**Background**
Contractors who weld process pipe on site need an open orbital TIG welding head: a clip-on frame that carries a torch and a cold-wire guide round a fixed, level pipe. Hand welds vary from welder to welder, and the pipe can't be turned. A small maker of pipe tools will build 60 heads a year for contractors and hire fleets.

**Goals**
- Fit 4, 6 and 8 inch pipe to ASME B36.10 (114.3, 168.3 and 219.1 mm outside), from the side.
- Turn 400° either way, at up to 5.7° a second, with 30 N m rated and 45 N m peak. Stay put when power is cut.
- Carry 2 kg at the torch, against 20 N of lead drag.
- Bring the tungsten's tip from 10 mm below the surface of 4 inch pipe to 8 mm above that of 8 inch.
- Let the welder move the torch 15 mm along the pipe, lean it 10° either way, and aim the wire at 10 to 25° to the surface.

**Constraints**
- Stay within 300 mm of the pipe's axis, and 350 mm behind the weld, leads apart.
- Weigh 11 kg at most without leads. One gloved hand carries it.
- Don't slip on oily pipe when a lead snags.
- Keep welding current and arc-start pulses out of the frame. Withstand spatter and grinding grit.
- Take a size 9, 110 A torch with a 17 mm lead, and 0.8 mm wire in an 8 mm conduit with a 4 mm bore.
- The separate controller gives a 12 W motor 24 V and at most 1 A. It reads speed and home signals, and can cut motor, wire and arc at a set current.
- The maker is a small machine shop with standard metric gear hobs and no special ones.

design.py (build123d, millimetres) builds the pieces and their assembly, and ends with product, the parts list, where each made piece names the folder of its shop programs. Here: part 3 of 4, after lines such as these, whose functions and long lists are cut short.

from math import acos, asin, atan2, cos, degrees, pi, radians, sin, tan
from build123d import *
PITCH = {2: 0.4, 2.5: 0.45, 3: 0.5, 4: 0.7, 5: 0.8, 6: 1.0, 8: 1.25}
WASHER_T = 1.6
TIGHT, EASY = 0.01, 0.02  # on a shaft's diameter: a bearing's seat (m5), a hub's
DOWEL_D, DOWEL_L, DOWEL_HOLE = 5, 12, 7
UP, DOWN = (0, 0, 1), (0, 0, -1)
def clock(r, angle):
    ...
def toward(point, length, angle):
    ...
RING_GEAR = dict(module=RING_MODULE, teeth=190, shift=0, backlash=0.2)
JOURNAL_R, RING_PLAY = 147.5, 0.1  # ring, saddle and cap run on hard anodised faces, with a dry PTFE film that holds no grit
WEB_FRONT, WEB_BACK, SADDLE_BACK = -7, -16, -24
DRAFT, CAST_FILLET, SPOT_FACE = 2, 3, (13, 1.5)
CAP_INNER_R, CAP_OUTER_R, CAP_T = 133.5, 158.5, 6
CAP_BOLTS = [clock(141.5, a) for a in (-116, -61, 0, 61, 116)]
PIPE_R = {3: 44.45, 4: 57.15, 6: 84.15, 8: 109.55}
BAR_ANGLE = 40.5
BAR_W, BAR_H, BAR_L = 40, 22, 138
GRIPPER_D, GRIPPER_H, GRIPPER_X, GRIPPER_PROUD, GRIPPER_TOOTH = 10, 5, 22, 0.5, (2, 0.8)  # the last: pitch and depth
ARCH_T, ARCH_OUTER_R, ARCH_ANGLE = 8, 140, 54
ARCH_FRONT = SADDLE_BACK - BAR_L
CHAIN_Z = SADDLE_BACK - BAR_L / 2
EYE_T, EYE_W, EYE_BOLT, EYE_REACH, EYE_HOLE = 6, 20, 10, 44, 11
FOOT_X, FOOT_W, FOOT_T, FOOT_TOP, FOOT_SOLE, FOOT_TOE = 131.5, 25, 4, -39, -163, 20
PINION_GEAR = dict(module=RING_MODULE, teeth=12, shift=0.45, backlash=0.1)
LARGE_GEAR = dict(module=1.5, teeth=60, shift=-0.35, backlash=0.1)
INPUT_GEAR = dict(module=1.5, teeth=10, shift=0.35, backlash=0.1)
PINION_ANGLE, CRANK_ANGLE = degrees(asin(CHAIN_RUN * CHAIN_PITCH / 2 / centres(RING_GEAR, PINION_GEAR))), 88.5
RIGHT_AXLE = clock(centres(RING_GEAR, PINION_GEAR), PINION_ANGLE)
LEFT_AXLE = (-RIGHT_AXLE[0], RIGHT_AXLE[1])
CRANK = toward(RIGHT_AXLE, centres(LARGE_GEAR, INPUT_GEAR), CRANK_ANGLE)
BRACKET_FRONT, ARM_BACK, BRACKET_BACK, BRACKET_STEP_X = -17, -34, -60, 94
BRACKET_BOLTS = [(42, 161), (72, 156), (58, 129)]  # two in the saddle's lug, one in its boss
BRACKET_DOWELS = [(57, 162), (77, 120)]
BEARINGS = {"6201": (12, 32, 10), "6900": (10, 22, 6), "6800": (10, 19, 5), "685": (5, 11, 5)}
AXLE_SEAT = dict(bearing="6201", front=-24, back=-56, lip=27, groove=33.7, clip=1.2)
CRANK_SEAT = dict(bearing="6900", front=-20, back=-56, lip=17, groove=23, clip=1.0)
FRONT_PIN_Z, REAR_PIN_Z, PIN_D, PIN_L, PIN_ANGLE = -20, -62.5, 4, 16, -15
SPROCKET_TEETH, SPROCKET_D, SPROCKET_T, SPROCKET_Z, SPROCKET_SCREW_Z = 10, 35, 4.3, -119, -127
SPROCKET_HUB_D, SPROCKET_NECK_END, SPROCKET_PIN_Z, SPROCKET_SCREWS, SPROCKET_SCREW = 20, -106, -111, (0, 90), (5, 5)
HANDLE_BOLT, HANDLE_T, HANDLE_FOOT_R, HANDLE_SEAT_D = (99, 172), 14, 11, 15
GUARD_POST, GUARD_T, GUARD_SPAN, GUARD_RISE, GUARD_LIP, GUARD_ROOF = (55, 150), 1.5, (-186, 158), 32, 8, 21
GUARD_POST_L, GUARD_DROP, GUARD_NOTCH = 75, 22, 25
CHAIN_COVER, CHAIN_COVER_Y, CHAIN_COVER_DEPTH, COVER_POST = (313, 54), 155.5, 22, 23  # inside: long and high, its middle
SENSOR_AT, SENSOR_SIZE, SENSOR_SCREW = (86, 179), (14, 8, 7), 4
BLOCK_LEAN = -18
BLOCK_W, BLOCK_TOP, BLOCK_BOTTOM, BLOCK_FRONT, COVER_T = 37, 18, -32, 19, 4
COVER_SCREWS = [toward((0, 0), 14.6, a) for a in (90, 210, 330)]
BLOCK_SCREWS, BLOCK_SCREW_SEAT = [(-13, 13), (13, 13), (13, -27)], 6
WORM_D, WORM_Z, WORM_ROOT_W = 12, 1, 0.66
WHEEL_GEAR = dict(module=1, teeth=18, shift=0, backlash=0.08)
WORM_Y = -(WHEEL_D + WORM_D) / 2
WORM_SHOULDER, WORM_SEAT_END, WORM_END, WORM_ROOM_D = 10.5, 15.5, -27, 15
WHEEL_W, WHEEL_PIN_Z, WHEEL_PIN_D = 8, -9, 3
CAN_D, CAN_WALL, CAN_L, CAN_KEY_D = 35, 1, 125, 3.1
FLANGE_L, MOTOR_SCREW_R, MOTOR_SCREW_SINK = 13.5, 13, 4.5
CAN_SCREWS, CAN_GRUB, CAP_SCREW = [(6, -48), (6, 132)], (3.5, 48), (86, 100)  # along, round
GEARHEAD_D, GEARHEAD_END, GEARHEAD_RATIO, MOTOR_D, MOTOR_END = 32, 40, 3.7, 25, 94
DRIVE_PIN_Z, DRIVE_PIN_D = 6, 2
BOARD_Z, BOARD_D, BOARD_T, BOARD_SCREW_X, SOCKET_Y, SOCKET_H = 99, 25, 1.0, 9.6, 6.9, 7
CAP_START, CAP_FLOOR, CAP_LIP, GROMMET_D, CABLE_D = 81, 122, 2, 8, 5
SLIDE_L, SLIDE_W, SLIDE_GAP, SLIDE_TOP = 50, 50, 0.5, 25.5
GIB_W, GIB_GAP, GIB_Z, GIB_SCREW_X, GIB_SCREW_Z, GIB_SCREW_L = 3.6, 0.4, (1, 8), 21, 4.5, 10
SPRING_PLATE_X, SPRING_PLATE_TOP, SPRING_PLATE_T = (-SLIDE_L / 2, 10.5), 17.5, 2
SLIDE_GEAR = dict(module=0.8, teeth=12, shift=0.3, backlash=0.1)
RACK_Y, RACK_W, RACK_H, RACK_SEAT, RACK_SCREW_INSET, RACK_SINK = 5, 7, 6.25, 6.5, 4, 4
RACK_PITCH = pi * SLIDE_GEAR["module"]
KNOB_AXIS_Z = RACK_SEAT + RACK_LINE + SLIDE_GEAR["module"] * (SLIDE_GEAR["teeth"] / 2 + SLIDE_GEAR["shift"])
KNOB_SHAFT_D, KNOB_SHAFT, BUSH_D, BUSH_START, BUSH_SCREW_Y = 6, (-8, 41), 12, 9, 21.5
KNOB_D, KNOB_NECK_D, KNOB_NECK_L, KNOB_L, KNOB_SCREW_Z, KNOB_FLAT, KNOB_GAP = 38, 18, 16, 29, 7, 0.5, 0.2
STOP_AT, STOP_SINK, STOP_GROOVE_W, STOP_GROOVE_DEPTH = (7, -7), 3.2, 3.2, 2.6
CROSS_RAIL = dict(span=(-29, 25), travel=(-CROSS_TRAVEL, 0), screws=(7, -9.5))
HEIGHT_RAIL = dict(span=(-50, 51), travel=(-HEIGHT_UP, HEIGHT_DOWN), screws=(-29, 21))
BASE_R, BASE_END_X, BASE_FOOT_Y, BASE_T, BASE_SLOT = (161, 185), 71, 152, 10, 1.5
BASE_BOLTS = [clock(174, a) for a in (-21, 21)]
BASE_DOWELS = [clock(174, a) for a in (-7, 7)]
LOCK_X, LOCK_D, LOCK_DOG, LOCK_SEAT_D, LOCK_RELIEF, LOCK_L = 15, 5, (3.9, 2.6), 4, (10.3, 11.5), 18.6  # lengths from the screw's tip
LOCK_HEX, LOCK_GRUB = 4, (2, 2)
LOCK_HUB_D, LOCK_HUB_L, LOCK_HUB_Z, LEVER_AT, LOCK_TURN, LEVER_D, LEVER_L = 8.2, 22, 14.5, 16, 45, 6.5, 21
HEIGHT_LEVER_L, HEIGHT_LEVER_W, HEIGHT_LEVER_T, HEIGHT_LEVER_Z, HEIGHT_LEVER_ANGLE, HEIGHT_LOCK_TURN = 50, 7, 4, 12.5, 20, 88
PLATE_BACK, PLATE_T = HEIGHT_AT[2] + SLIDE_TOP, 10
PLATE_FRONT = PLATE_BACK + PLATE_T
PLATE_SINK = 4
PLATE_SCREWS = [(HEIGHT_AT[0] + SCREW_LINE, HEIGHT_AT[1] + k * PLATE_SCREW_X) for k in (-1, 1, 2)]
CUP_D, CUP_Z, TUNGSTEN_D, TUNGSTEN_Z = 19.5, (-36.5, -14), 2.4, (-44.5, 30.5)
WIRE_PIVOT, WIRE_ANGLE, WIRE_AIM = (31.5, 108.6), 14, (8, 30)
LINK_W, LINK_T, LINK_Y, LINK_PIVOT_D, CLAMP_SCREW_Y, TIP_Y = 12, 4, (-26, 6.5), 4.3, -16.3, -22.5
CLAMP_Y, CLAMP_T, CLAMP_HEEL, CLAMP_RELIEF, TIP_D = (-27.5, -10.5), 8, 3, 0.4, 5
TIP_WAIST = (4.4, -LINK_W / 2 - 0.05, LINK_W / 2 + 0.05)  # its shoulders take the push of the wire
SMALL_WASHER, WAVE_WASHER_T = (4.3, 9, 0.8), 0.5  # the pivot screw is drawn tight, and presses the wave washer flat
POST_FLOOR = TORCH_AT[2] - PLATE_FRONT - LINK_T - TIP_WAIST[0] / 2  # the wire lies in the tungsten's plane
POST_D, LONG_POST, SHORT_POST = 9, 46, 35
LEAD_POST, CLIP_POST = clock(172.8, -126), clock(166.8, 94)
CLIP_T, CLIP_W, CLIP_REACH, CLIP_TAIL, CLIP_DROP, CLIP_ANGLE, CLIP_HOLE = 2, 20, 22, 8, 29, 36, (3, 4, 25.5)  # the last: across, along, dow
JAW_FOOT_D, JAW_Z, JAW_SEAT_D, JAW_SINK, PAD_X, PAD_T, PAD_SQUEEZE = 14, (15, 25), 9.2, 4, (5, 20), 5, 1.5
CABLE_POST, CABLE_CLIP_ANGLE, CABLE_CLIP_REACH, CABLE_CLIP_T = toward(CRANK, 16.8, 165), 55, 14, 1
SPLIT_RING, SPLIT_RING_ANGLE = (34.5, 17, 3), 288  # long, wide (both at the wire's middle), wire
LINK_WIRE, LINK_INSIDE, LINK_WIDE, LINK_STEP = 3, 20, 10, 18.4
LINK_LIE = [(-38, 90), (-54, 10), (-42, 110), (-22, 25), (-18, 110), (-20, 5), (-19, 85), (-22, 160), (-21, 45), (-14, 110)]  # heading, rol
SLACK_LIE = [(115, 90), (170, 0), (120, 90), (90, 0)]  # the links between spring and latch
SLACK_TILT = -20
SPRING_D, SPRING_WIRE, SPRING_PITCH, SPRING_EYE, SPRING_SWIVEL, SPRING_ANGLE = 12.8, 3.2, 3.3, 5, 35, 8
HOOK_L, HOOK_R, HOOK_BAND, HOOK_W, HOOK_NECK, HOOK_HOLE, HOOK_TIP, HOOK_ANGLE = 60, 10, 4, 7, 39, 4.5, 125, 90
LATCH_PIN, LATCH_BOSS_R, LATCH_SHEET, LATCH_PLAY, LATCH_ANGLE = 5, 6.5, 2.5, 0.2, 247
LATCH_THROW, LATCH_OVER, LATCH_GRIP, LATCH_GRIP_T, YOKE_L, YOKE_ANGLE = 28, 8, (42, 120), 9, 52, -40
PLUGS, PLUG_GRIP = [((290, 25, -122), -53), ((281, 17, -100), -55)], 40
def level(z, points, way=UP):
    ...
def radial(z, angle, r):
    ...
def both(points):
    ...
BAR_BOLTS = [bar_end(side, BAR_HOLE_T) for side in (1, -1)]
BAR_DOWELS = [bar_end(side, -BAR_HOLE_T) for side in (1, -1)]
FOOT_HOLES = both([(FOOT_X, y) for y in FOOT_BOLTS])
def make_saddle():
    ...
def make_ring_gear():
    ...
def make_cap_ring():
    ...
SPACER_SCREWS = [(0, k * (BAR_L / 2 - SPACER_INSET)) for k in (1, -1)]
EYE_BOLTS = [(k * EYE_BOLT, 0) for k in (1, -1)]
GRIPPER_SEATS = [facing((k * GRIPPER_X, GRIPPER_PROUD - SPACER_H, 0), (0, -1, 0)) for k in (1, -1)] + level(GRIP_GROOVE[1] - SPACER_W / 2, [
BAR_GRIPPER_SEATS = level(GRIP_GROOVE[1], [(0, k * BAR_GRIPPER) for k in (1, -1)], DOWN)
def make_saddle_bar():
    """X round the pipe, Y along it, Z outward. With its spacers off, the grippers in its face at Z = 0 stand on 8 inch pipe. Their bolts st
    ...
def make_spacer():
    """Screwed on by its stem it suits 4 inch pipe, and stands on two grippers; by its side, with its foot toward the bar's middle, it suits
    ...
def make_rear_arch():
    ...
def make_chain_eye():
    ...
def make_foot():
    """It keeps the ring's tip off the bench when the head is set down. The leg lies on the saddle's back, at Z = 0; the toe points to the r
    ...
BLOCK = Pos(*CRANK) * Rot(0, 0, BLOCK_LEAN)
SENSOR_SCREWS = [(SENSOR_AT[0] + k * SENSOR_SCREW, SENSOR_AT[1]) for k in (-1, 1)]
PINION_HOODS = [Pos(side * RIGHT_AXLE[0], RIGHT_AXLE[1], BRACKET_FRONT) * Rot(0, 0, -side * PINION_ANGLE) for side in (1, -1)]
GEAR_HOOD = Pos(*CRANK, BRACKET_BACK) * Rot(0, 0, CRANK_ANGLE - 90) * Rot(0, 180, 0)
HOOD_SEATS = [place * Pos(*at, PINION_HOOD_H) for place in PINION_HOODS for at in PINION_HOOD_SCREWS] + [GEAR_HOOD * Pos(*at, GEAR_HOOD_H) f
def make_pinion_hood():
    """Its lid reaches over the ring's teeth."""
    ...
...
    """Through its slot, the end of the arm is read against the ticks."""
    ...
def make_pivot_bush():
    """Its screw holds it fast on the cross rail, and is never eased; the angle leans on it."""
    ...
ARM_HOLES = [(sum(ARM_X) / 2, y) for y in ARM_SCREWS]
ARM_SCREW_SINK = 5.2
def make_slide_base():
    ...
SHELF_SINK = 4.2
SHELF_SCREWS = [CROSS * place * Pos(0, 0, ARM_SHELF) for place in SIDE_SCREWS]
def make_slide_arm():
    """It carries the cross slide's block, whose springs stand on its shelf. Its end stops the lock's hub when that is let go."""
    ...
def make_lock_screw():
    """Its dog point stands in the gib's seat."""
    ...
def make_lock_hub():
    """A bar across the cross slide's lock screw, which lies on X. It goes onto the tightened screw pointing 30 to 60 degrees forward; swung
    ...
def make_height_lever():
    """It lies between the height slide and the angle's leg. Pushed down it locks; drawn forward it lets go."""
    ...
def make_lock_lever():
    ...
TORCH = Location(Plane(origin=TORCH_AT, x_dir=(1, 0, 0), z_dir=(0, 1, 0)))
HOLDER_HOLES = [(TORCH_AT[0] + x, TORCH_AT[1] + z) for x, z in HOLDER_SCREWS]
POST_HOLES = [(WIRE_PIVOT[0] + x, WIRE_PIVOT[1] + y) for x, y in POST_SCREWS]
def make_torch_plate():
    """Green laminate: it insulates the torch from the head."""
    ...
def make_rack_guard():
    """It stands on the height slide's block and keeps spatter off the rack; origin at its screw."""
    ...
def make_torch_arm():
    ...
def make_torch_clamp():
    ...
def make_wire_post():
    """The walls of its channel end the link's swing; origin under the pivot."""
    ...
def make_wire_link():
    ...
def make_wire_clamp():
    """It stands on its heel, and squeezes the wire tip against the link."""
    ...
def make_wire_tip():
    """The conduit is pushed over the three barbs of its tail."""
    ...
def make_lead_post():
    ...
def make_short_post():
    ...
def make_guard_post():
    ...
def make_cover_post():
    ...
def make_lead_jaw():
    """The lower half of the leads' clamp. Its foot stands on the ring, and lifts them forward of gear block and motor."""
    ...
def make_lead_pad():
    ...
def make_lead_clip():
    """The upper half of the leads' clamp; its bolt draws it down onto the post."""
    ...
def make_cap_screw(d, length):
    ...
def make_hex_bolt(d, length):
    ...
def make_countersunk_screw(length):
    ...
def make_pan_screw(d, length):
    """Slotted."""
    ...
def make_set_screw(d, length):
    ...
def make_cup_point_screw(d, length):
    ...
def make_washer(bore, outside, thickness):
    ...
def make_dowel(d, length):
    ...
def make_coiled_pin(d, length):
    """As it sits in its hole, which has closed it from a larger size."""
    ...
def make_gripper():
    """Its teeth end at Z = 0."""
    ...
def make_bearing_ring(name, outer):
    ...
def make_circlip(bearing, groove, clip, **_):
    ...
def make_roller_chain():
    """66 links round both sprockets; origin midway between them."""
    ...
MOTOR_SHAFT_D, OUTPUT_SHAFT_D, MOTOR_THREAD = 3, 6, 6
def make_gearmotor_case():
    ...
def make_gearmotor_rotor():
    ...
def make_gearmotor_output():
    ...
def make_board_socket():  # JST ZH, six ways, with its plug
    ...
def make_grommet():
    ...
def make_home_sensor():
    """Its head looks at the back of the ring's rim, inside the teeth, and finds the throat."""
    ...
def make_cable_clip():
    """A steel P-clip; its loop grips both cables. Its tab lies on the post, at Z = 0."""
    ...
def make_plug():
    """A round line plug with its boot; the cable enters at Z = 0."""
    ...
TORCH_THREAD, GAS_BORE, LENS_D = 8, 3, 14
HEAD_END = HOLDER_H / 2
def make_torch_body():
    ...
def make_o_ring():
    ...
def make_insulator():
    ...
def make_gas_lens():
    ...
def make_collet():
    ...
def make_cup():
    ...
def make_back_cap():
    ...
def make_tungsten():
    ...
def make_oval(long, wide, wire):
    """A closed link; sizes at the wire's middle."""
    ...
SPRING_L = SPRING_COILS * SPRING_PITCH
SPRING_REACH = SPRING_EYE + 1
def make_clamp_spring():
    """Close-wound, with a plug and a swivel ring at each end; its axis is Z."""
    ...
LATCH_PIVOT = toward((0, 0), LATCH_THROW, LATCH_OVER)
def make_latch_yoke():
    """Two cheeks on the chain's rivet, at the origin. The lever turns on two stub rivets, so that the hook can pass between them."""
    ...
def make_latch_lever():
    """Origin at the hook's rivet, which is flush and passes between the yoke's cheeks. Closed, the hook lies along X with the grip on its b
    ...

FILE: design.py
def make_latch_hook():
    """Its tip goes through the right chain eye."""
    centre, throat_r = (HOOK_L, 0), HOOK_R - HOOK_BAND
    with BuildPart() as p:
        with BuildSketch():
            with Locations(centre):
                Circle(HOOK_R)
                Circle(throat_r, mode=Mode.SUBTRACT)
            Polygon(centre, toward(centre, 3 * HOOK_R, HOOK_TIP), toward(centre, 3 * HOOK_R, 200), toward(centre, 3 * HOOK_R, 270), align=None, mode=Mode.SUBTRACT)
            Polygon((0, LATCH_BOSS_R - 1), (0, -LATCH_BOSS_R), (HOOK_NECK, -HOOK_R), (HOOK_L, -HOOK_R), (HOOK_L, -throat_r), (HOOK_L - throat_r, -throat_r), (HOOK_NECK, 2.5), align=None)
            Circle(LATCH_BOSS_R)
            Circle((LATCH_PIN + LATCH_PLAY) / 2, mode=Mode.SUBTRACT)
            with Locations((HOOK_NECK, -HOOK_BAND)):
                Circle(HOOK_HOLE / 2, mode=Mode.SUBTRACT)
        extrude(amount=HOOK_W / 2, both=True)
    return p.part


# ---------------------------------------------------------------- where everything stands
HEAD = Location(Plane(origin=(0, 0, -FOOT_SOLE), x_dir=(1, 0, 0), z_dir=(0, -1, 0)))


def mesh(driver, angle, driven, line):
    """The angle of a gear that meshes with one standing at angle; line is the direction from that one to it."""
    share = (line - angle) * driver["teeth"] / 360
    return line + 180 + (share % 1 + 0.5) * 360 / driven["teeth"]


def pinion_angle(side):
    step = 360 / PINION_GEAR["teeth"]
    return (mesh(RING_GEAR, 0, PINION_GEAR, 90 - side * PINION_ANGLE) + step / 2) % step - step / 2


PINIONS = [HEAD * Pos(*at) * Rot(0, 0, pinion_angle(side)) for side, at in ((1, RIGHT_AXLE), (-1, LEFT_AXLE))]
AXLES = [place * Rot(0, 0, PIN_ANGLE) for place in PINIONS]
AXLE_CENTRES = [HEAD * Pos(*at) for at in (RIGHT_AXLE, LEFT_AXLE)]
INPUT_TURN = mesh(LARGE_GEAR, pinion_angle(1) + PIN_ANGLE, INPUT_GEAR, CRANK_ANGLE)
INPUT = HEAD * Pos(*CRANK) * Rot(0, 0, INPUT_TURN)
GEARBOX = HEAD * BLOCK
WORM_AXIS = GEARBOX * Location(Plane(origin=(0, WORM_Y, WORM_Z), x_dir=(0, 1, 0), z_dir=(1, 0, 0)))
WORM_TURN = -(INPUT_TURN - 270 - BLOCK_LEAN) * WHEEL_GEAR["teeth"] % 360
MOTOR = GEARBOX * Location(Plane(origin=(-BLOCK_W / 2, WORM_Y, WORM_Z), x_dir=UP, z_dir=(-1, 0, 0)))
MOTOR_OUTPUT = MOTOR * Rot(0, 0, 90 - WORM_TURN)
BARS = [HEAD * Rot(0, 0, -side * BAR_ANGLE) * Pos(0, PIPE_R[8], CHAIN_Z) * Rot(-90, 0, 0) * Rot(0, 0, 180 * (side > 0)) for side in (1, -1)]
EYES = [bar * Pos(0, 0, BAR_H) for bar in BARS]
SPACERS = [bar * Pos(*at) * Rot(0, 0, -90) * Rot(90, 0, 0) for bar in BARS for at in SPACER_SCREWS]
SLIDES = [HEAD * CROSS, HEAD * HEIGHT]
KNOB_SHAFTS = [slide * Location(Plane(origin=(0, 0, KNOB_AXIS_Z), x_dir=DOWN, z_dir=(0, 1, 0))) * Rot(0, 0, angle) for slide, angle in zip(SLIDES, (60, 0))]
RAILS = list(zip(SLIDES, (CROSS_RAIL, HEIGHT_RAIL)))
GUN = HEAD * TORCH
WIRE_POST = HEAD * Pos(*WIRE_PIVOT, PLATE_FRONT)
WIRE_LINK = WIRE_POST * Pos(0, 0, POST_FLOOR) * Rot(0, 0, WIRE_ANGLE)
TIP = WIRE_LINK * Pos(0, TIP_Y, LINK_T + TIP_WAIST[0] / 2) * Rot(0, 90, 0)
HANDLE = HEAD * Pos(0, HANDLE_BOLT[1], ARM_BACK - HANDLE_T / 2) * HANDLE_UPRIGHT.inverse()
GUARD_Z = ARM_BACK - GUARD_POST_L
COVER_Z = GUARD_Z - GUARD_T - COVER_POST
LOCK_FREE = PITCH[LOCK_D] * LOCK_TURN / 360
LOCKS = [SLIDES[0] * LOCK_MOUTH * Pos(0, 0, LOCK_FREE - GIB_SCREW_L), SLIDES[1] * LOCK_MOUTH * Pos(0, 0, -GIB_SCREW_L) * Rot(0, 0, HEIGHT_LEVER_ANGLE - 90)]
LOCK_HUB_AT = LOCKS[0] * Location(Plane(origin=(0, 0, LOCK_HUB_Z), x_dir=UP, z_dir=(1, 0, 0)))
LOCK_GRUBS = [lock * radial(z, 90, LOCK_HEX / 2 + LOCK_GRUB[1]) for lock, z in zip(LOCKS, (LOCK_HUB_Z, HEIGHT_LEVER_Z + HEIGHT_LEVER_T / 2))]
CLIP = HEAD * Pos(*CLIP_POST) * Rot(0, 0, CLIP_ANGLE)
CLIP_Z = JAW_Z[1] - JAW_SINK + SHORT_POST
PIVOT, TILT_SEAT = (HEAD * place for place in ANGLE_SCREWS["cross"])
PLUG_PLACES = [HEAD * Pos(*at) * Rot(0, 0, heading) * Rot(0, 90, 0) for at, heading in PLUGS]


def in_chain(point, heading):
    return HEAD * Pos(*point, CHAIN_Z) * Rot(0, 0, heading)


LEFT_EYE = toward(clock(PIPE_R[8] + BAR_H + EYE_T / 2, -BAR_ANGLE), EYE_REACH + (EYE_HOLE + EYE_W) / 4, 180 + BAR_ANGLE)
SPLIT_RING_AT = toward(LEFT_EYE, SPLIT_RING[0] / 2 - 5.4, SPLIT_RING_ANGLE)
CHAIN_JOINTS = [toward(SPLIT_RING_AT, (SPLIT_RING[0] - SPLIT_RING[2]) / 2 - 1, SPLIT_RING_ANGLE)]
for heading, _ in LINK_LIE:
    CHAIN_JOINTS.append(toward(CHAIN_JOINTS[-1], LINK_STEP, heading))
LINKS = [in_chain(toward(at, LINK_STEP / 2, heading), heading) * Rot(roll, 0, 0) for at, (heading, roll) in zip(CHAIN_JOINTS, LINK_LIE)]
SPRING_START = toward(CHAIN_JOINTS[-1], SPRING_REACH + SPRING_EYE - SPRING_WIRE / 2 - 0.4, SPRING_ANGLE)
YOKE_AT = toward(SPRING_START, SPRING_L + SPRING_REACH, SPRING_ANGLE)
SLACK_LINKS = []
for heading, roll in SLACK_LIE:
    step = LINK_INSIDE + LINK_WIRE - (0 if roll else LINK_WIDE)
    SLACK_LINKS.append(in_chain(toward(YOKE_AT, step / 2, heading), heading) * Rot(roll, 0, 0))
    YOKE_AT = toward(YOKE_AT, step, heading)
SLACK_LINE = in_chain(SPRING_START, degrees(atan2(YOKE_AT[1] - SPRING_START[1], YOKE_AT[0] - SPRING_START[0])))
OVER_LEVER = SLACK_LINE * Rot(SLACK_TILT, 0, 0) * SLACK_LINE.inverse()
LINKS += [OVER_LEVER * link for link in SLACK_LINKS]
LATCH_AT = toward(YOKE_AT, YOKE_L, YOKE_ANGLE)
HOOK_AT = toward(LATCH_AT, -LATCH_THROW, LATCH_ANGLE + LATCH_OVER)
LATCH_SHUT = YOKE_ANGLE + 360 - LATCH_ANGLE + degrees(atan2(LATCH_PIVOT[1], HOOK_L + HOOK_R - HOOK_BAND - LATCH_PIVOT[0]))  # the yoke then points at the hook's throat


def on_head(z, points, way=UP):
    return [HEAD * place for place in level(z, points, way)]


def raised(places, by):
    return [place * Pos(0, 0, by) for place in places]


def pinned(place, z, length):
    return place * radial(z, 0, -length / 2)


def spot(place, point=(0, 0, 0)):
    return [round(v, 3) for v in (place * Pos(*point)).position]


def way(place, direction=UP):
    return [round(v, 6) for v in (place * Pos(*direction)).position - place.position]


CAP_SEATS = on_head(RING_PLAY + CAP_T, CAP_BOLTS)
BAR_SEATS = on_head(WEB_FRONT - SPOT_FACE[1], BAR_BOLTS) + on_head(ARCH_FRONT - ARCH_T, BAR_BOLTS, DOWN)
FOOT_SEATS = on_head(SADDLE_BACK - FOOT_T, FOOT_HOLES, DOWN)
EYE_SEATS = [eye * Pos(*at, EYE_T) for eye in EYES for at in EYE_BOLTS]
SPACER_SEATS = [bar * Pos(*at, BAR_H) for bar in BARS for at in SPACER_SCREWS]
BRACKET_SEATS = on_head(ARM_BACK, both(BRACKET_BOLTS), DOWN)
HANDLE_SEATS = on_head(ARM_BACK - HANDLE_T, both([HANDLE_BOLT]), DOWN)
GUARD_SEATS = on_head(COVER_Z - GUARD_T, both([GUARD_POST]), DOWN)
BASE_SEATS = on_head(BASE_T, BASE_BOLTS)
CLIP_SEAT = HEAD * Pos(*CLIP_POST, CLIP_Z + CLIP_T)
CABLE_CLIP = HEAD * Pos(*CABLE_POST, BRACKET_BACK - SHORT_POST) * Rot(0, 0, CABLE_CLIP_ANGLE) * Rot(180, 0, 0)
CABLE_SEAT = CABLE_CLIP * Pos(0, 0, CABLE_CLIP_T)
DOWEL_PLACES = [HEAD * Pos(*at, z - DOWEL_L / 2) for z, holes in ((SADDLE_BACK, BAR_DOWELS), (ARCH_FRONT, BAR_DOWELS), (SADDLE_BACK, both(BRACKET_DOWELS)), (0, BASE_DOWELS)) for at in holes]


def bearing_places(centre, seat):
    return [centre * Pos(0, 0, z) for z in (seat["front"] - BEARINGS[seat["bearing"]][2], seat["back"])]


AXLE_BEARINGS = [place for centre in AXLE_CENTRES for place in bearing_places(centre, AXLE_SEAT)]
INPUT_BEARINGS = bearing_places(HEAD * Pos(*CRANK), CRANK_SEAT)
NEAR_BEARING, FAR_BEARING = raised([WORM_AXIS], -WORM_SEAT_END)[0], raised([WORM_AXIS], WORM_SHOULDER)[0]

if __name__ == "__main__":
    saddle_bar, spacer, chain_eye, foot = make_saddle_bar(), make_spacer(), make_chain_eye(), make_foot()
    axle, ring_pinion, axle_spacer, short_post, guard_post, cover_post = make_axle(), make_ring_pinion(), make_axle_spacer(), make_short_post(), make_guard_post(), make_cover_post()
    gripper, lock_screw, lead_pad, pinion_hood = make_gripper(), make_lock_screw(), make_lead_pad(), make_pinion_hood()
    slide_block, gib, gib_spring, slide_pinion, slide_bush, knob = make_slide_block(), make_gib(), make_gib_spring(), make_slide_pinion(), make_slide_bush(), make_knob()
    washer, cap_washer, base_washer = make_washer(6.4, 12, WASHER_T), make_washer(6.4, 18, WASHER_T), make_washer(8.4, 16, WASHER_T)
    bolt = {size: make_hex_bolt(*size) for size in ((4, 14), (6, 12), (6, 16), (6, 20), (6, 25), (6, 30), (6, 35), (6, 60), (6, 70), (8, 25))}
    screw = {size: make_cap_screw(*size) for size in ((2, 5), (2, 6), (2.5, 6), (2.5, 10), (3, 16), (3, 30), (3, 40), (3, 50), (4, 8), (4, 12), (4, 16), (5, 12), (6, 45), (6, 110))}
    grub = {size: make_set_screw(*size) for size in (LOCK_GRUB, (2.5, 3), (3, 5), (3, 10), (4, 6))}
    inner, outer = ({name: make_bearing_ring(name, ring) for name in BEARINGS} for ring in (False, True))
    dowel, cross_pin, axle_clip = make_dowel(DOWEL_D, DOWEL_L), make_coiled_pin(PIN_D, PIN_L), make_circlip(**AXLE_SEAT)
    sunk_screw, can_screw, cup_point, small_washer, plug = make_countersunk_screw(12), make_pan_screw(2.5, 6), make_cup_point_screw(*SPROCKET_SCREW), make_washer(*SMALL_WASHER), make_plug()
    chain_link = make_oval(LINK_INSIDE + LINK_WIRE, LINK_WIDE, LINK_WIRE)

    assembly = Compound(children=[
        HEAD * make_saddle(),  # Saddle-1
        HEAD * make_ring_gear(),  # Ring gear-1
        HEAD * Pos(0, 0, RING_PLAY) * make_cap_ring(),  # Cap ring-1
        *[place * cap_washer for place in CAP_SEATS],  # Cap washer
        *[place * bolt[6, 20] for place in raised(CAP_SEATS, WASHER_T)],  # Cap bolt
        *[place * dowel for place in DOWEL_PLACES],  # Dowel
        *[place * saddle_bar for place in BARS],  # Saddle bar
        HEAD * Pos(0, 0, ARCH_FRONT - ARCH_T) * make_rear_arch(),  # Rear arch-1
        *[place * washer for place in BAR_SEATS],  # Bar washer
        *[place * bolt[6, 30] for place in raised(BAR_SEATS[:2], WASHER_T)],  # Bar bolt
        *[place * bolt[6, 25] for place in raised(BAR_SEATS[2:], WASHER_T)],  # Arch bolt
        *[place * spacer for place in SPACERS],  # Spacer
        *[place * seat * gripper for places, seats in ((SPACERS, GRIPPER_SEATS), (BARS, BAR_GRIPPER_SEATS)) for place in places for seat in raised(seats, GRIPPER_PROUD)],  # Gripper
        *[place * washer for place in SPACER_SEATS],  # Spacer washer
        *[place * bolt[6, 35] for place in raised(SPACER_SEATS, WASHER_T)],  # Spacer screw
        *[place * chain_eye for place in EYES],  # Chain eye
        *[place * bolt[6, 16] for place in EYE_SEATS],  # Eye bolt
        *[HEAD * Pos(side * FOOT_X, 0, SADDLE_BACK) * foot for side in (1, -1)],  # Foot
        *[place * bolt[6, 12] for place in FOOT_SEATS],  # Foot bolt

        HEAD * make_double_bracket(),  # Double bracket-1
        HEAD * make_single_bracket(),  # Single bracket-1
        *[place * washer for place in BRACKET_SEATS],  # Bracket washer
        *[place * bolt[6, 20] for place in raised(BRACKET_SEATS, WASHER_T)],  # Bracket bolt
        HANDLE * make_handle(),  # Handle-1
        *[place * washer for place in HANDLE_SEATS],  # Handle washer
        *[place * bolt[6, 25] for place in raised(HANDLE_SEATS, WASHER_T)],  # Handle bolt
        *[place * outer["6201"] for place in AXLE_BEARINGS],  # Axle bearing outer
        *[place * inner["6201"] for place in AXLE_BEARINGS],  # Axle bearing inner
        *[place * axle_spacer for place in AXLES],  # Axle spacer
        *[place * axle_clip for place in raised(AXLE_CENTRES, AXLE_SEAT["back"] - AXLE_SEAT["clip"])],  # Axle circlip
        *[place * axle for place in AXLES],  # Axle
        *[place * ring_pinion for place in PINIONS],  # Ring pinion
        *[pinned(place, z, PIN_L) * cross_pin for z in (FRONT_PIN_Z, REAR_PIN_Z) for place in AXLES],  # Axle pin
        AXLES[0] * make_large_gear(),  # Large gear-1
        AXLES[1] * make_axle_collar(),  # Axle collar-1
        AXLE_CENTRES[0] * make_drive_sprocket(),  # Drive sprocket-1
        pinned(AXLES[0], SPROCKET_PIN_Z, SPROCKET_HUB_D) * make_coiled_pin(PIN_D, SPROCKET_HUB_D),  # Sprocket pin-1
        AXLE_CENTRES[1] * make_sprocket(),  # Sprocket-1
        *[AXLE_CENTRES[1] * radial(SPROCKET_SCREW_Z, a, (AXLE_D - EASY) / 2 + SPROCKET_SCREW[1]) * cup_point for a in SPROCKET_SCREWS],  # Sprocket screw
        HEAD * Pos(0, RIGHT_AXLE[1], SPROCKET_Z) * make_roller_chain(),  # Roller chain-1
        *[place * guard_post for place in on_head(ARM_BACK, both([GUARD_POST]), DOWN)],  # Guard post
        *[place * short_post for place in on_head(CLIP_Z - SHORT_POST, [CLIP_POST]) + on_head(BRACKET_BACK, [CABLE_POST], DOWN)],  # Short post
        HEAD * Pos(0, GUARD_POST[1], GUARD_Z) * make_chain_guard(),  # Chain guard-1
        *[place * cover_post for place in on_head(COVER_Z, both([GUARD_POST]))],  # Cover post
        HEAD * Pos(0, CHAIN_COVER_Y, COVER_Z) * make_chain_cover(),  # Chain cover-1
        CABLE_CLIP * make_cable_clip(),  # Cable clip-1
        *[place * washer for place in GUARD_SEATS + [CLIP_SEAT, CABLE_SEAT]],  # Post washer
        *[place * screw[6, 110] for place in raised(GUARD_SEATS, WASHER_T)],  # Guard screw
        CABLE_SEAT * Pos(0, 0, WASHER_T) * screw[6, 45],  # Post screw-1
        CLIP_SEAT * Pos(0, 0, WASHER_T) * bolt[6, 70],  # Post bolt-1
        HEAD * Pos(*SENSOR_AT, SADDLE_BACK) * make_home_sensor(),  # Home sensor-1
        *[place * screw[2.5, 10] for place in on_head(SADDLE_BACK + SENSOR_SIZE[2] - COVER_SINK, SENSOR_SCREWS)],  # Sensor screw

        *[place * outer["6900"] for place in INPUT_BEARINGS],  # Input bearing outer
        *[place * inner["6900"] for place in INPUT_BEARINGS],  # Input bearing inner
        INPUT * make_input_spacer(),  # Input spacer-1
        HEAD * Pos(*CRANK, CRANK_SEAT["back"] - CRANK_SEAT["clip"]) * make_circlip(**CRANK_SEAT),  # Input circlip-1
        INPUT * make_input_shaft(),  # Input shaft-1
        INPUT * make_worm_wheel(),  # Worm wheel-1
        pinned(INPUT, WHEEL_PIN_Z, 12) * make_coiled_pin(WHEEL_PIN_D, 12),  # Wheel pin-1
        GEARBOX * make_gear_block(),  # Gear block-1
        *[GEARBOX * place * screw[3, 30] for place in level(BLOCK_SCREW_SEAT, BLOCK_SCREWS)],  # Block screw
        GEARBOX * Pos(0, 0, BLOCK_FRONT) * make_block_cover(),  # Block cover-1
        *[GEARBOX * place * screw[2.5, 6] for place in level(BLOCK_FRONT + COVER_T - COVER_SINK, COVER_SCREWS)],  # Cover screw
        *[HEAD * place * pinion_hood for place in PINION_HOODS],  # Pinion hood
        HEAD * GEAR_HOOD * make_gear_hood(),  # Gear hood-1
        *[HEAD * place * screw[3, 30] for place in HOOD_SEATS],  # Hood screw
        WORM_AXIS * Rot(0, 0, WORM_TURN) * make_worm(),  # Worm-1
        NEAR_BEARING * outer["6800"],  # Worm bearing outer-1
        NEAR_BEARING * inner["6800"],  # Worm bearing inner-1
        FAR_BEARING * outer["685"],  # Tail bearing outer-1
        FAR_BEARING * inner["685"],  # Tail bearing inner-1
        MOTOR * make_motor_flange(),  # Motor flange-1
        MOTOR * make_gearmotor_case(),  # Gearmotor case-1
        MOTOR * make_gearmotor_rotor(),  # Gearmotor rotor-1
        MOTOR_OUTPUT * make_gearmotor_output(),  # Gearmotor output-1
        pinned(MOTOR_OUTPUT, DRIVE_PIN_Z, 10) * make_coiled_pin(DRIVE_PIN_D, 10),  # Drive pin-1
        *[GEARBOX * place * screw[3, 50] for place in raised(MOTOR_SCREWS, -MOTOR_SCREW_SINK)],  # Motor screw
        MOTOR * Pos(0, 0, MOTOR_END + 1.2) * make_washer(MOTOR_SHAFT_D + 0.05, 10, 3),  # Encoder magnet-1
        MOTOR * Pos(0, 0, BOARD_Z) * make_encoder_board(),  # Encoder board-1
        MOTOR * Pos(0, SOCKET_Y, BOARD_Z + BOARD_T) * make_board_socket(),  # Board socket-1
        *[MOTOR * place * screw[2, 5] for place in level(BOARD_Z + BOARD_T, BOARD_SCREWS)],  # Board screw
        MOTOR * make_motor_can(),  # Motor can-1
        MOTOR * make_can_cap(),  # Can cap-1
        MOTOR * make_grommet(),  # Grommet-1
        *[MOTOR * radial(z, a, CAN_D / 2) * can_screw for z, a in CAN_SCREWS],  # Can screw
        MOTOR * radial(*CAN_GRUB, CAN_D / 2) * grub[3, 5],  # Can key screw-1
        MOTOR * radial(*CAP_SCREW, CAN_D / 2) * make_pan_screw(2.5, 4),  # Can cap screw-1
        *[place * plug for place in PLUG_PLACES],  # Plug

        HEAD * make_slide_base(),  # Slide base-1
        *[place * base_washer for place in BASE_SEATS],  # Base washer
        *[place * bolt[8, 25] for place in raised(BASE_SEATS, WASHER_T)],  # Base bolt
        HEAD * make_slide_arm(),  # Slide arm-1
        *[place * screw[5, 12] for place in on_head(ARM_SCREW_SINK, ARM_HOLES, DOWN)],  # Arm screw
        *[lock * Rot(0, 0, 90) * lock_screw for lock in LOCKS],  # Lock screw
        LOCK_HUB_AT * make_lock_hub(),  # Lock hub-1
        LOCK_HUB_AT * radial(LEVER_AT, 0, 0) * make_lock_lever(),  # Lock lever-1
        LOCKS[1] * Pos(0, 0, HEIGHT_LEVER_Z) * make_height_lever(),  # Height lever-1
        *[place * grub[LOCK_GRUB] for place in LOCK_GRUBS],  # Lock hub screw
        *[HEAD * place * screw[4, 12] for place in raised(SHELF_SCREWS, -SHELF_SINK)],  # Shelf screw
        *[slide * slide_block for slide in SLIDES],  # Slide block
        *[slide * gib for slide in SLIDES],  # Gib
        *[slide * place * grub[3, 10] for slide in SLIDES for place in GIB_SCREWS],  # Gib screw
        *[slide * place * gib_spring for slide in SLIDES for place in raised(GIB_SPRINGS, -GIB_SCREW_L)],  # Gib spring
        SLIDES[1] * Location(Plane.XZ.offset(SLIDE_W / 2)) * make_spring_plate(),  # Spring plate-1
        *[SLIDES[1] * place * screw[4, 8] for place in raised(SIDE_SCREWS, SPRING_PLATE_T)],  # Spring plate screw
        *[slide * Pos(*STOP_AT, SLIDE_TOP - STOP_SINK) * screw[3, 16] for slide in SLIDES],  # Stop screw
        *[place * slide_pinion for place in KNOB_SHAFTS],  # Slide pinion
        *[place * slide_bush for place in KNOB_SHAFTS],  # Slide bush
        *[slide * Pos(0, BUSH_SCREW_Y, KNOB_AXIS_Z + BUSH_GROOVE[0] / 2 + 3) * grub[2.5, 3] for slide in SLIDES],  # Bush screw
        *[place * knob for place in raised(KNOB_SHAFTS, KNOB_FOOT)],  # Knob
        *[place * radial(KNOB_FOOT + KNOB_SCREW_Z, 180, KNOB_SHAFT_D / 2 - KNOB_FLAT + 6) * grub[4, 6] for place in KNOB_SHAFTS],  # Knob screw
        HEAD * make_slide_angle(),  # Slide angle-1
        SLIDES[0] * make_cross_rail(),  # Cross rail-1
        SLIDES[1] * make_height_rail(),  # Height rail-1
        SLIDES[0] * Pos(0, RACK_Y, RACK_SEAT) * make_cross_rack(),  # Cross rack-1
        SLIDES[1] * Pos(0, RACK_Y, RACK_SEAT) * make_height_rack(),  # Height rack-1
        *[slide * Pos(*at, RACK_SEAT + RACK_H - RACK_SINK) * screw[2, 6] for slide, rail in RAILS for at in rack_screws(rail)],  # Rack screw
        *[HEAD * place * sunk_screw for place in ANGLE_SCREWS["height"]],  # Rail screw
        PIVOT * make_pivot_bush(),  # Pivot bush-1
        PIVOT * make_countersunk_screw(14),  # Pivot bush screw-1
        TILT_SEAT * Pos(0, 0, -TILT_SINK) * small_washer,  # Tilt washer-1
        TILT_SEAT * bolt[4, 14],  # Tilt screw-1

        HEAD * Pos(0, 0, PLATE_BACK) * make_torch_plate(),  # Torch plate-1
        *[place * screw[4, 12] for place in on_head(PLATE_FRONT - PLATE_SINK, PLATE_SCREWS)],  # Plate screw
        HEAD * Pos(*PLATE_SCREWS[2], PLATE_BACK) * make_rack_guard(),  # Rack guard-1
        GUN * make_torch_arm(),  # Torch arm-1
        GUN * make_torch_clamp(),  # Torch clamp-1
        *[place * screw[3, 40] for place in on_head(PLATE_BACK, HOLDER_HOLES, DOWN)],  # Holder screw
        GUN * make_torch_body(),  # Torch body-1
        GUN * make_insulator(),  # Cup gasket-1
        GUN * make_gas_lens(),  # Gas lens-1
        GUN * make_cup(),  # Cup-1
        GUN * make_collet(),  # Collet-1
        GUN * make_tungsten(),  # Tungsten-1
        GUN * Pos(0, 0, HEAD_END - 0.6) * make_o_ring(),  # Back cap seal-1
        GUN * make_back_cap(),  # Back cap-1
        WIRE_POST * make_wire_post(),  # Wire post-1
        *[place * screw[3, 16] for place in on_head(PLATE_BACK, POST_HOLES, DOWN)],  # Wire post screw
        WIRE_LINK * make_wire_link(),  # Wire link-1
        WIRE_LINK * Pos(0, 0, LINK_T) * small_washer,  # Pivot washer-1
        WIRE_LINK * Pos(0, 0, LINK_T + SMALL_WASHER[2]) * make_washer(*SMALL_WASHER[:2], WAVE_WASHER_T),  # Wave washer-1
        WIRE_LINK * Pos(0, 0, LINK_T + SMALL_WASHER[2] + WAVE_WASHER_T) * screw[4, 16],  # Pivot screw-1
        WIRE_LINK * Pos(0, 0, LINK_T) * make_wire_clamp(),  # Wire clamp-1
        WIRE_LINK * Pos(0, CLAMP_SCREW_Y, LINK_T + CLAMP_T) * screw[4, 12],  # Wire clamp screw-1
        TIP * make_wire_tip(),  # Wire tip-1
        HEAD * Pos(*LEAD_POST) * make_lead_post(),  # Lead post-1
        HEAD * Pos(*LEAD_POST, LONG_POST) * make_washer(6.4, 24, 1.5),  # Lead washer-1
        HEAD * Pos(*LEAD_POST, LONG_POST + 1.5) * bolt[6, 60],  # Lead bolt-1
        CLIP * make_lead_jaw(),  # Lead jaw-1
        *[place * lead_pad for z in (JAW_Z[1], CLIP_Z - PAD_T) for place in raised([CLIP], z)],  # Lead pad
        CLIP * Pos(0, 0, CLIP_Z) * make_lead_clip(),  # Lead clip-1

        in_chain(SPLIT_RING_AT, SPLIT_RING_ANGLE) * make_oval(*SPLIT_RING),  # Split ring-1
        *[place * chain_link for place in LINKS],  # Chain link
        OVER_LEVER * in_chain(SPRING_START, SPRING_ANGLE) * Rot(90, 0, 0) * Rot(0, 90, 0) * make_clamp_spring(),  # Clamp spring-1
        in_chain(YOKE_AT, YOKE_ANGLE) * make_latch_yoke(),  # Latch yoke-1
        in_chain(HOOK_AT, LATCH_ANGLE) * make_latch_lever(),  # Latch lever-1
        in_chain(HOOK_AT, HOOK_ANGLE) * make_latch_hook(),  # Latch hook-1
    ])

    # ------------------------------------------------------------ the product
    ALUMINIUM, CAST, STEEL, ALLOY, SHEET, FREE = "aluminium 6061-T6", "aluminium A356", "steel C45", "alloy steel 42CrMo4", "mild steel S235", "free-cutting steel 11SMnPb30"
    BRIGHT, GOLD, ZINC, BLACK, BRONZE, STAINLESS = "aluminium", "#b5822e paint", "zinc steel", "#1c1b1d paint", "phosphor bronze", "stainless steel 304"
    GEARMOTOR = "planetary gearbox 3.7:1 on a brushed motor 24 V 12 W 6000 rpm, 32 mm, rear shaft"
    LATCH = "over-centre chain latch with hook, 50 mm take-up"

    def made(name, material, finish, **more):
        return {name: {"folder": name.lower().replace(" ", "_"), "material": material, "finish": finish, **more}}

    def bought(what, *names, **more):
        return {name: {"bought": what, **more} for name in names}

    def thread(male, d, start, end, pitch=None):
        return {"male": male, "d": d, "pitch": pitch or PITCH[d], "from": list(start), "to": list(end)}

    def axial(male, d, start, end):
        return thread(male, d, (0, 0, start), (0, 0, end), 1)

    def copies(name, *numbers):
        return [f"{name}-{n}" for n in numbers]

    def one(*names):
        return [f"{name}-1" for name in names]

    def put(names, place, direction=UP, travel=60, **more):
        return {"put": names, "from": way(place, direction), "travel": travel, **more}

    def from_above(names, back):
        """Down from above, then forward into place."""
        return {"put": names, "path": [way(HEAD, (0, 0, -back)), way(HEAD, (0, 130, 0))]}

    def each(names, places, travel=30):
        return [put([name], place, travel=travel) for name, place in zip(names, places)]

    def group(name, *steps):
        return {"group": name, "steps": list(steps)}

    def hinge(name, on, moves, place, direction, **more):
        return {"name": name, "type": "hinge", "on": on, "moves": moves, "at": spot(place), "axis": way(place, direction), **more}

    def bearing(name, n):
        return [f"{name} outer-{n}", f"{name} inner-{n}"]

    def gib_springs(n):
        return copies("Gib spring", *range(1, 1 + n * len(GIB_SPRINGS)))[-len(GIB_SPRINGS):]

    def build_slide(n, travel):
        slide, shaft = SLIDES[n - 1], KNOB_SHAFTS[n - 1]
        return [put(copies("Slide block", n), slide, (1, 0, 0), travel), put(copies("Gib", n), slide, (1, 0, 0), travel), put(copies("Gib screw", 2 * n - 1, 2 * n), slide, (0, -1, 0), 10),
                put(gib_springs(n), slide, (0, -1, 0), 15), put(copies("Lock screw", n), slide, (0, -1, 0), 15),
                put(copies("Stop screw", n), slide, UP, 20), put(copies("Slide pinion", n), shaft), put(copies("Slide bush", n), shaft), put(copies("Bush screw", n), slide, UP, 10),
                put(copies("Knob", n), shaft), put(copies("Knob screw", n), shaft, (-1, 0, 0), 20)]

    def along(body, points):
        """A cable through points of the head's frame; at each it heads from the one before to the next."""
        last = len(points) - 1
        return [[body, spot(HEAD, p), way(HEAD, (Vector(points[min(k + 1, last)]) - Vector(points[max(k - 1, 0)])).normalized())] for k, p in enumerate(points)]

    def at(body, place, point, direction):
        return [[body, spot(place, point), way(place, direction)]]

    def in_clip(n):
        return [row for y in (-6, 6) for row in at("frame", CABLE_CLIP, (CABLE_CLIP_REACH, y, (n - 2.5) * CABLE_D), (0, 1, 0))]

    def in_clamp(x, z):
        return [row for y in (CLIP_W / 2, -CLIP_W / 2) for row in at("ring", CLIP, (x, y, z), (0, -1, 0))]

    def to_plug(n):
        return [row for depth in (0, PLUG_GRIP) for row in at(f"plug {n}", PLUG_PLACES[n - 1], (0, 0, depth), UP)]

    MM_A_DEGREE = RACK_PITCH * SLIDE_GEAR["teeth"] / 360

    product = {
        "name": "Orbital TIG welding head",
        "yearly": 60,
        "pieces": {
            **made("Saddle", CAST, GOLD), **made("Ring gear", ALUMINIUM, GOLD), **made("Cap ring", ALUMINIUM, "#1c7fd0 paint"),
            **made("Saddle bar", ALUMINIUM, BRIGHT), **made("Rear arch", ALUMINIUM, BRIGHT), **made("Spacer", ALUMINIUM, BLACK),
            **made("Chain eye", SHEET, ZINC), **made("Foot", SHEET, ZINC),
            **made("Double bracket", ALUMINIUM, BRIGHT), **made("Single bracket", ALUMINIUM, BRIGHT), **made("Handle", CAST, BRIGHT), **made("Chain guard", "aluminium 5052-H32", BRIGHT),
            **made("Chain cover", "aluminium 5052-H32", BRIGHT), **made("Guard post", FREE, ZINC), **made("Cover post", FREE, ZINC), **made("Drive sprocket", STEEL, ZINC),
            **made("Axle", STEEL, "steel"), **made("Ring pinion", STEEL, ZINC), **made("Large gear", STEEL, ZINC), **made("Axle collar", FREE, ZINC), **made("Sprocket", STEEL, ZINC),
            **made("Axle spacer", FREE, "steel"), **made("Input spacer", FREE, "steel"), **made("Input shaft", ALLOY, "steel"),
            **made("Worm wheel", BRONZE, "bronze"), **made("Worm", ALLOY, "steel"), **made("Gear block", ALUMINIUM, BRIGHT), **made("Pinion hood", ALUMINIUM, BRIGHT), **made("Gear hood", ALUMINIUM, BRIGHT), **made("Block cover", ALUMINIUM, BRIGHT),
            **made("Motor flange", ALUMINIUM, BRIGHT), **made("Motor can", STAINLESS, "stainless steel"), **made("Can cap", ALUMINIUM, BRIGHT), **made("Encoder board", "FR4", "green plastic"),
            **made("Slide base", ALUMINIUM, BRIGHT), **made("Slide angle", ALUMINIUM, BRIGHT), **made("Gib", "brass C360", "nickel"),

            **made("Slide block", ALUMINIUM, BRIGHT, threads=[thread(False, LOCK_D, spot(LOCK_MOUTH), spot(LOCK_MOUTH, (0, 0, flank(GIB_SCREW_Z) + GIB_ROOM - SLIDE_W / 2)))]),
            **made("Slide arm", ALUMINIUM, BRIGHT), **made("Spring plate", STAINLESS, "stainless steel"), **made("Height lever", STAINLESS, "stainless steel"),
            **made("Lock screw", ALLOY, ZINC, threads=[thread(True, LOCK_D, (0, 0, LOCK_DOG[1]), (0, 0, LOCK_RELIEF[0]))]),
            **made("Lock hub", FREE, ZINC), **made("Lock lever", ALLOY, ZINC), **made("Pivot bush", FREE, "blackened steel"), **made("Gib spring", "spring steel", "steel"),
            **made("Cross rail", ALUMINIUM, BRIGHT), **made("Height rail", ALUMINIUM, BRIGHT), **made("Cross rack", STEEL, "blackened steel"), **made("Height rack", STEEL, "blackened steel"),
            **made("Slide pinion", STEEL, "steel"), **made("Slide bush", BRONZE, "bronze"), **made("Knob", ALUMINIUM, BRIGHT),
            **made("Torch plate", "phenolic laminate", "#3f7d3a plastic"), **made("Torch arm", "phenolic laminate", "#3f7d3a plastic"), **made("Torch clamp", ALUMINIUM, "#1d261e paint"),
            **made("Rack guard", ALUMINIUM, BRIGHT), **made("Wire post", ALUMINIUM, BRIGHT), **made("Wire link", STAINLESS, "stainless steel"),
            **made("Wire clamp", "stainless steel 303", "stainless steel"), **made("Wire tip", "brass C360", "brass"),
            **made("Lead post", FREE, ZINC), **made("Short post", FREE, ZINC), **made("Lead clip", STAINLESS, "stainless steel"),
            **made("Lead jaw", ALUMINIUM, BRIGHT), **made("Lead pad", "rubber EPDM", "black rubber"),

            # The gib screws have a nylon patch; other set screws, and all screws that are never eased, go in with thread lock. They are listed plain
            **bought("ISO4017 M6x12", "Foot bolt"), **bought("ISO4017 M6x16", "Eye bolt"), **bought("ISO4017 M6x20", "Cap bolt", "Bracket bolt"), **bought("ISO4017 M6x25", "Arch bolt", "Handle bolt"),
            **bought("ISO4017 M6x30", "Bar bolt"), **bought("ISO4017 M6x35", "Spacer screw"), **bought("ISO4017 M6x70", "Post bolt"), **bought("ISO4017 M6x60", "Lead bolt"), **bought("ISO4017 M8x25", "Base bolt"),
            **bought("ISO7089 M6", "Bar washer", "Bracket washer", "Handle washer", "Post washer", "Spacer washer"), **bought("ISO7089 M8", "Base washer"), **bought("ISO7089 M4", "Pivot washer", "Tilt washer"), **bought("DIN137 M4", "Wave washer"),
            **bought("large washer ISO 7093, 6.4 x 18 x 1.6", "Cap washer", material="steel", finish=ZINC), **bought("fender washer 6.4 x 24 x 1.5", "Lead washer", material="steel", finish=ZINC),
            **bought("ISO4762 M2x5", "Board screw"), **bought("ISO4762 M2x6", "Rack screw"), **bought("ISO4762 M2.5x6", "Cover screw", finish="blackened steel"),
            **bought("ISO4762 M2.5x10", "Sensor screw", finish="blackened steel"), **bought("ISO4762 M3x16", "Stop screw", "Wire post screw"), **bought("ISO4762 M3x30", "Block screw", "Hood screw"),
            **bought("ISO4762 M3x40", "Holder screw"), **bought("ISO4762 M3x50", "Motor screw"), **bought("ISO4017 M4x14", "Tilt screw", finish=ZINC), **bought("ISO4762 M4x16", "Pivot screw", finish=ZINC),
            **bought("ISO4762 M4x12", "Shelf screw", "Plate screw", "Wire clamp screw", finish=ZINC), **bought("ISO4762 M5x12", "Arm screw"), **bought("ISO4762 M6x45", "Post screw"), **bought("ISO4762 M6x110", "Guard screw"),
            **bought("ISO10642 M4x12", "Rail screw", finish="blackened steel"), **bought("ISO10642 M4x14", "Pivot bush screw", finish="blackened steel"), **bought("ISO4762 M4x8", "Spring plate screw", finish=ZINC),
            **{name: {"bought": f"slotted pan head screw ISO 1580, M2.5 x {length}", "material": "steel", "finish": "stainless steel", "threads": [thread(True, 2.5, (0, 0, 0), (0, 0, -length))]}
               for name, length in (("Can screw", 6), ("Can cap screw", 4))},
            **bought("ISO4026 M2.5x3", "Bush screw", finish="blackened steel"), **bought("ISO4026 M3x5", "Can key screw", finish="blackened steel"), **bought("ISO4026 M3x10", "Gib screw"),
            **bought("ISO4026 M2x2", "Lock hub screw"), **bought("ISO4026 M4x6", "Knob screw", finish="blackened steel"),
            **bought("cup-point set screw ISO 4029, M5 x 5", "Sprocket screw", material="steel", finish="blackened steel", threads=[thread(True, SPROCKET_SCREW[0], (0, 0, 0), (0, 0, -SPROCKET_SCREW[1]))]),
            **bought("ISO2338 5x12", "Dowel"), **bought("serrated gripper insert 10 x 5, hardened tool steel, to press in", "Gripper", material="steel", finish="blackened steel"),
            **{name: {"bought": f"coiled spring pin ISO 8750, {size}", "material": "spring steel", "finish": "blackened steel"} for name, size in (("Axle pin", "4 x 16"), ("Sprocket pin", "4 x 20"), ("Wheel pin", "3 x 12"), ("Drive pin", "2 x 10"))},
            **bought("BEARING 6201", "Axle bearing outer", "Axle bearing inner"), **bought("BEARING 6900", "Input bearing outer", "Input bearing inner"),
            **bought("BEARING 6800", "Worm bearing outer", "Worm bearing inner"), **bought("BEARING 685", "Tail bearing outer", "Tail bearing inner"),
            **bought("internal circlip DIN 472, 32 x 1.2", "Axle circlip", material="spring steel", finish="blackened steel", flexible=True),
            **bought("internal circlip DIN 472, 22 x 1", "Input circlip", material="spring steel", finish="blackened steel", flexible=True),
            **bought("roller chain ANSI 35, 66 links", "Roller chain", material="steel", finish="blackened steel", grams=205),
            **bought(GEARMOTOR, "Gearmotor case", material="steel", finish="steel", grams=190, threads=[thread(False, 3, (x, y, FLANGE_L), (x, y, FLANGE_L + MOTOR_THREAD)) for x, y in FLANGE_HOLES]
                     + [thread(False, 2, (x, y, BOARD_Z), (x, y, MOTOR_END)) for x, y in BOARD_SCREWS]),
            **bought(GEARMOTOR, "Gearmotor rotor", material="steel", finish="copper", grams=55), **bought(GEARMOTOR, "Gearmotor output", material="steel", finish="steel", grams=28),
            **bought("ring magnet 10 x 3 x 3, two poles across", "Encoder magnet", material="steel", finish="nickel", grams=1.6),
            **bought("socket JST ZH B6B-ZR with its plug, 1 A", "Board socket", material="PA6", finish="white plastic", grams=0.5),
            **bought("strain-relief grommet for 5 mm cable, 8 mm hole", "Grommet", material="rubber", finish="black rubber"),
            **bought("inductive proximity sensor for all metals, 2 mm range, 24 V 10 mA, flat, with lead", "Home sensor", material="PBT-GF30", finish="black plastic", grams=4),
            **bought("P-clip for two 5 mm cables, 12 wide, hole 6.4", "Cable clip", material="steel", finish=ZINC),
            **bought("round line plug, 7 poles, 5 A, with boot", "Plug", material="PA6", finish="black plastic", grams=28),
            **bought("TIG torch body size 9, 110 A, with handle", "Torch body", material="copper", finish="#202024 plastic", grams=75,
                     threads=[axial(False, TORCH_THREAD, -HEAD_END, -2), axial(False, TORCH_THREAD, HEAD_END - 1.2, 3)]),  # copper in a skin of silicone
            **bought("gas lens gasket, size 9 torch", "Cup gasket", material="PTFE", finish="white plastic"),
            **bought("gas lens 2.4 mm, size 9 torch", "Gas lens", material="brass", finish="brass", threads=[axial(True, TORCH_THREAD, -3, -HEAD_END), axial(True, LENS_D, -27, CUP_Z[1])]),
            **bought("alumina gas cup number 7", "Cup", material="ceramic", finish="#f0a9bb plastic", grams=13, threads=[axial(False, LENS_D, CUP_Z[1], -28)]),
            **bought("collet 2.4 mm, size 9 torch", "Collet", material="copper", finish="copper", flexible=True),
            **bought("tungsten electrode 2.4 x 75", "Tungsten", material="steel", finish="steel"),
            **bought("ORING 8x1", "Back cap seal"),
            **bought("back cap, medium, size 9 torch", "Back cap", material="bakelite", finish="#171214 plastic", grams=8, threads=[axial(True, TORCH_THREAD, 4, HEAD_END)]),
            **bought("oval split ring 37.5 x 20 x 3", "Split ring", material="spring steel", finish="brass"),
            **bought("welded link chain 3 x 20, zinc plated", "Chain link", material="steel", finish=ZINC),
            **bought("extension spring 16 x 3.2 x 147 with swivel eyes, 13.8 N/mm, 60 N initial tension, 820 N at most", "Clamp spring", material="spring steel", finish="steel"),
            **bought(LATCH, "Latch yoke", "Latch lever", "Latch hook", material="steel", finish=ZINC),
        },
        "bodies": {
            "frame": one("Saddle"),
            "ring": one("Ring gear", "Slide base", "Slide arm", "Slide block", "Gib", "Stop screw", "Slide bush", "Bush screw", "Lead post", "Lead washer", "Lead bolt", "Lead jaw", "Lead clip")
                    + copies("Dowel", 9, 10) + [f"{name}-{n}" for name in ("Base washer", "Base bolt", "Arm screw", "Shelf screw", "Gib screw") for n in (1, 2)] + ["Short post-1", "Post washer-3", "Post bolt-1"]
                    + copies("Lead pad", 1, 2) + gib_springs(1),
            "cross lock": one("Lock screw", "Lock hub", "Lock hub screw", "Lock lever"),
            "height lock": ["Lock screw-2", "Height lever-1", "Lock hub screw-2"],
            "cross slide": one("Cross rail", "Cross rack", "Pivot bush", "Pivot bush screw", "Tilt washer", "Tilt screw") + copies("Rack screw", 1, 2),
            "angle": one("Slide angle", "Height rail", "Height rack") + copies("Rack screw", 3, 4) + copies("Rail screw", 1, 2),
            "cross knob": one("Slide pinion", "Knob", "Knob screw"),
            "torch slide": [f"{name}-2" for name in ("Slide block", "Gib", "Stop screw", "Slide bush", "Bush screw")] + copies("Gib screw", 3, 4) + copies("Plate screw", 1, 2, 3)
                           + gib_springs(2) + one("Spring plate") + copies("Spring plate screw", 1, 2)
                           + copies("Holder screw", 1, 2, 3, 4) + copies("Wire post screw", 1, 2) + one("Torch plate", "Rack guard", "Torch arm", "Torch clamp", "Torch body", "Cup gasket", "Gas lens", "Cup", "Collet",
                                                                                                    "Tungsten", "Back cap seal", "Back cap", "Wire post", "Pivot washer", "Wave washer", "Pivot screw"),
            "height knob": [f"{name}-2" for name in ("Slide pinion", "Knob", "Knob screw")],
            "wire guide": one("Wire link", "Wire clamp", "Wire clamp screw", "Wire tip"),
            "right axle": one("Axle", "Ring pinion", "Axle spacer", "Large gear", "Drive sprocket", "Sprocket pin") + copies("Axle pin", 1, 3) + copies("Axle bearing inner", 1, 2),
            "left axle": [f"{name}-2" for name in ("Axle", "Ring pinion", "Axle spacer")] + one("Axle collar", "Sprocket") + copies("Axle pin", 2, 4) + copies("Axle bearing inner", 3, 4) + copies("Sprocket screw", 1, 2),
            "input shaft": one("Input shaft", "Input spacer", "Worm wheel", "Wheel pin") + copies("Input bearing inner", 1, 2),
            "worm": one("Worm", "Worm bearing inner", "Tail bearing inner", "Gearmotor output", "Drive pin"),
            "rotor": one("Gearmotor rotor", "Encoder magnet"),
            "latch lever": one("Latch lever"),
            "latch hook": one("Latch hook"),
            **{f"plug {n}": copies("Plug", n) for n in (1, 2)},
        },
        "joins": [
            *[[f"Dowel-{n}", host, "press"] for n, host in enumerate(["Saddle-1"] * 2 + copies("Saddle bar", 1, 2) + ["Saddle-1"] * 4 + ["Ring gear-1"] * 2, 1)],
            *[[f"Axle pin-{n}", f"Axle-{2 - n % 2}", "press"] for n in (1, 2, 3, 4)],
            *[[f"Axle bearing inner-{n}", f"Axle-{(n + 1) // 2}", "press"] for n in (1, 2, 3, 4)],
            *[[f"Input bearing inner-{n}", "Input shaft-1", "press"] for n in (1, 2)],
            [*one("Sprocket pin", "Axle"), "press"], [*one("Wheel pin", "Input shaft"), "press"], [*one("Drive pin", "Gearmotor output"), "press"], [*one("Encoder magnet", "Gearmotor rotor"), "glue"],
            [*one("Worm bearing inner", "Worm"), "press"],
            *[[f"Axle circlip-{n}", bracket, "snap"] for n, bracket in enumerate(one("Double bracket", "Single bracket"), 1)], [*one("Input circlip", "Double bracket"), "snap"],
            [*one("Board socket", "Encoder board"), "solder"], [*one("Grommet", "Can cap"), "snap"], [*one("Lock lever", "Lock hub"), "press"],
            *[[f"Gripper-{n}", f"Spacer-{(n + 3) // 4}", "press"] for n in range(1, 17)], *[[f"Gripper-{n}", f"Saddle bar-{(n - 15) // 2}", "press"] for n in range(17, 21)],
            [*one("Tungsten", "Collet"), "clamp"], [*one("Lead pad", "Lead jaw"), "glue"], ["Lead pad-2", "Lead clip-1", "glue"],
            [*one("Split ring"), "Chain eye-2", "linked"], [*one("Chain link", "Split ring"), "linked"],
            *[[*copies("Chain link", n, n + 1), "linked"] for n in range(1, len(LINKS)) if n != len(LINK_LIE)],
            *[["Clamp spring-1", f"Chain link-{len(LINK_LIE) + k}", "linked"] for k in (0, 1)], ["Latch yoke-1", f"Chain link-{len(LINKS)}", "linked"],
        ],
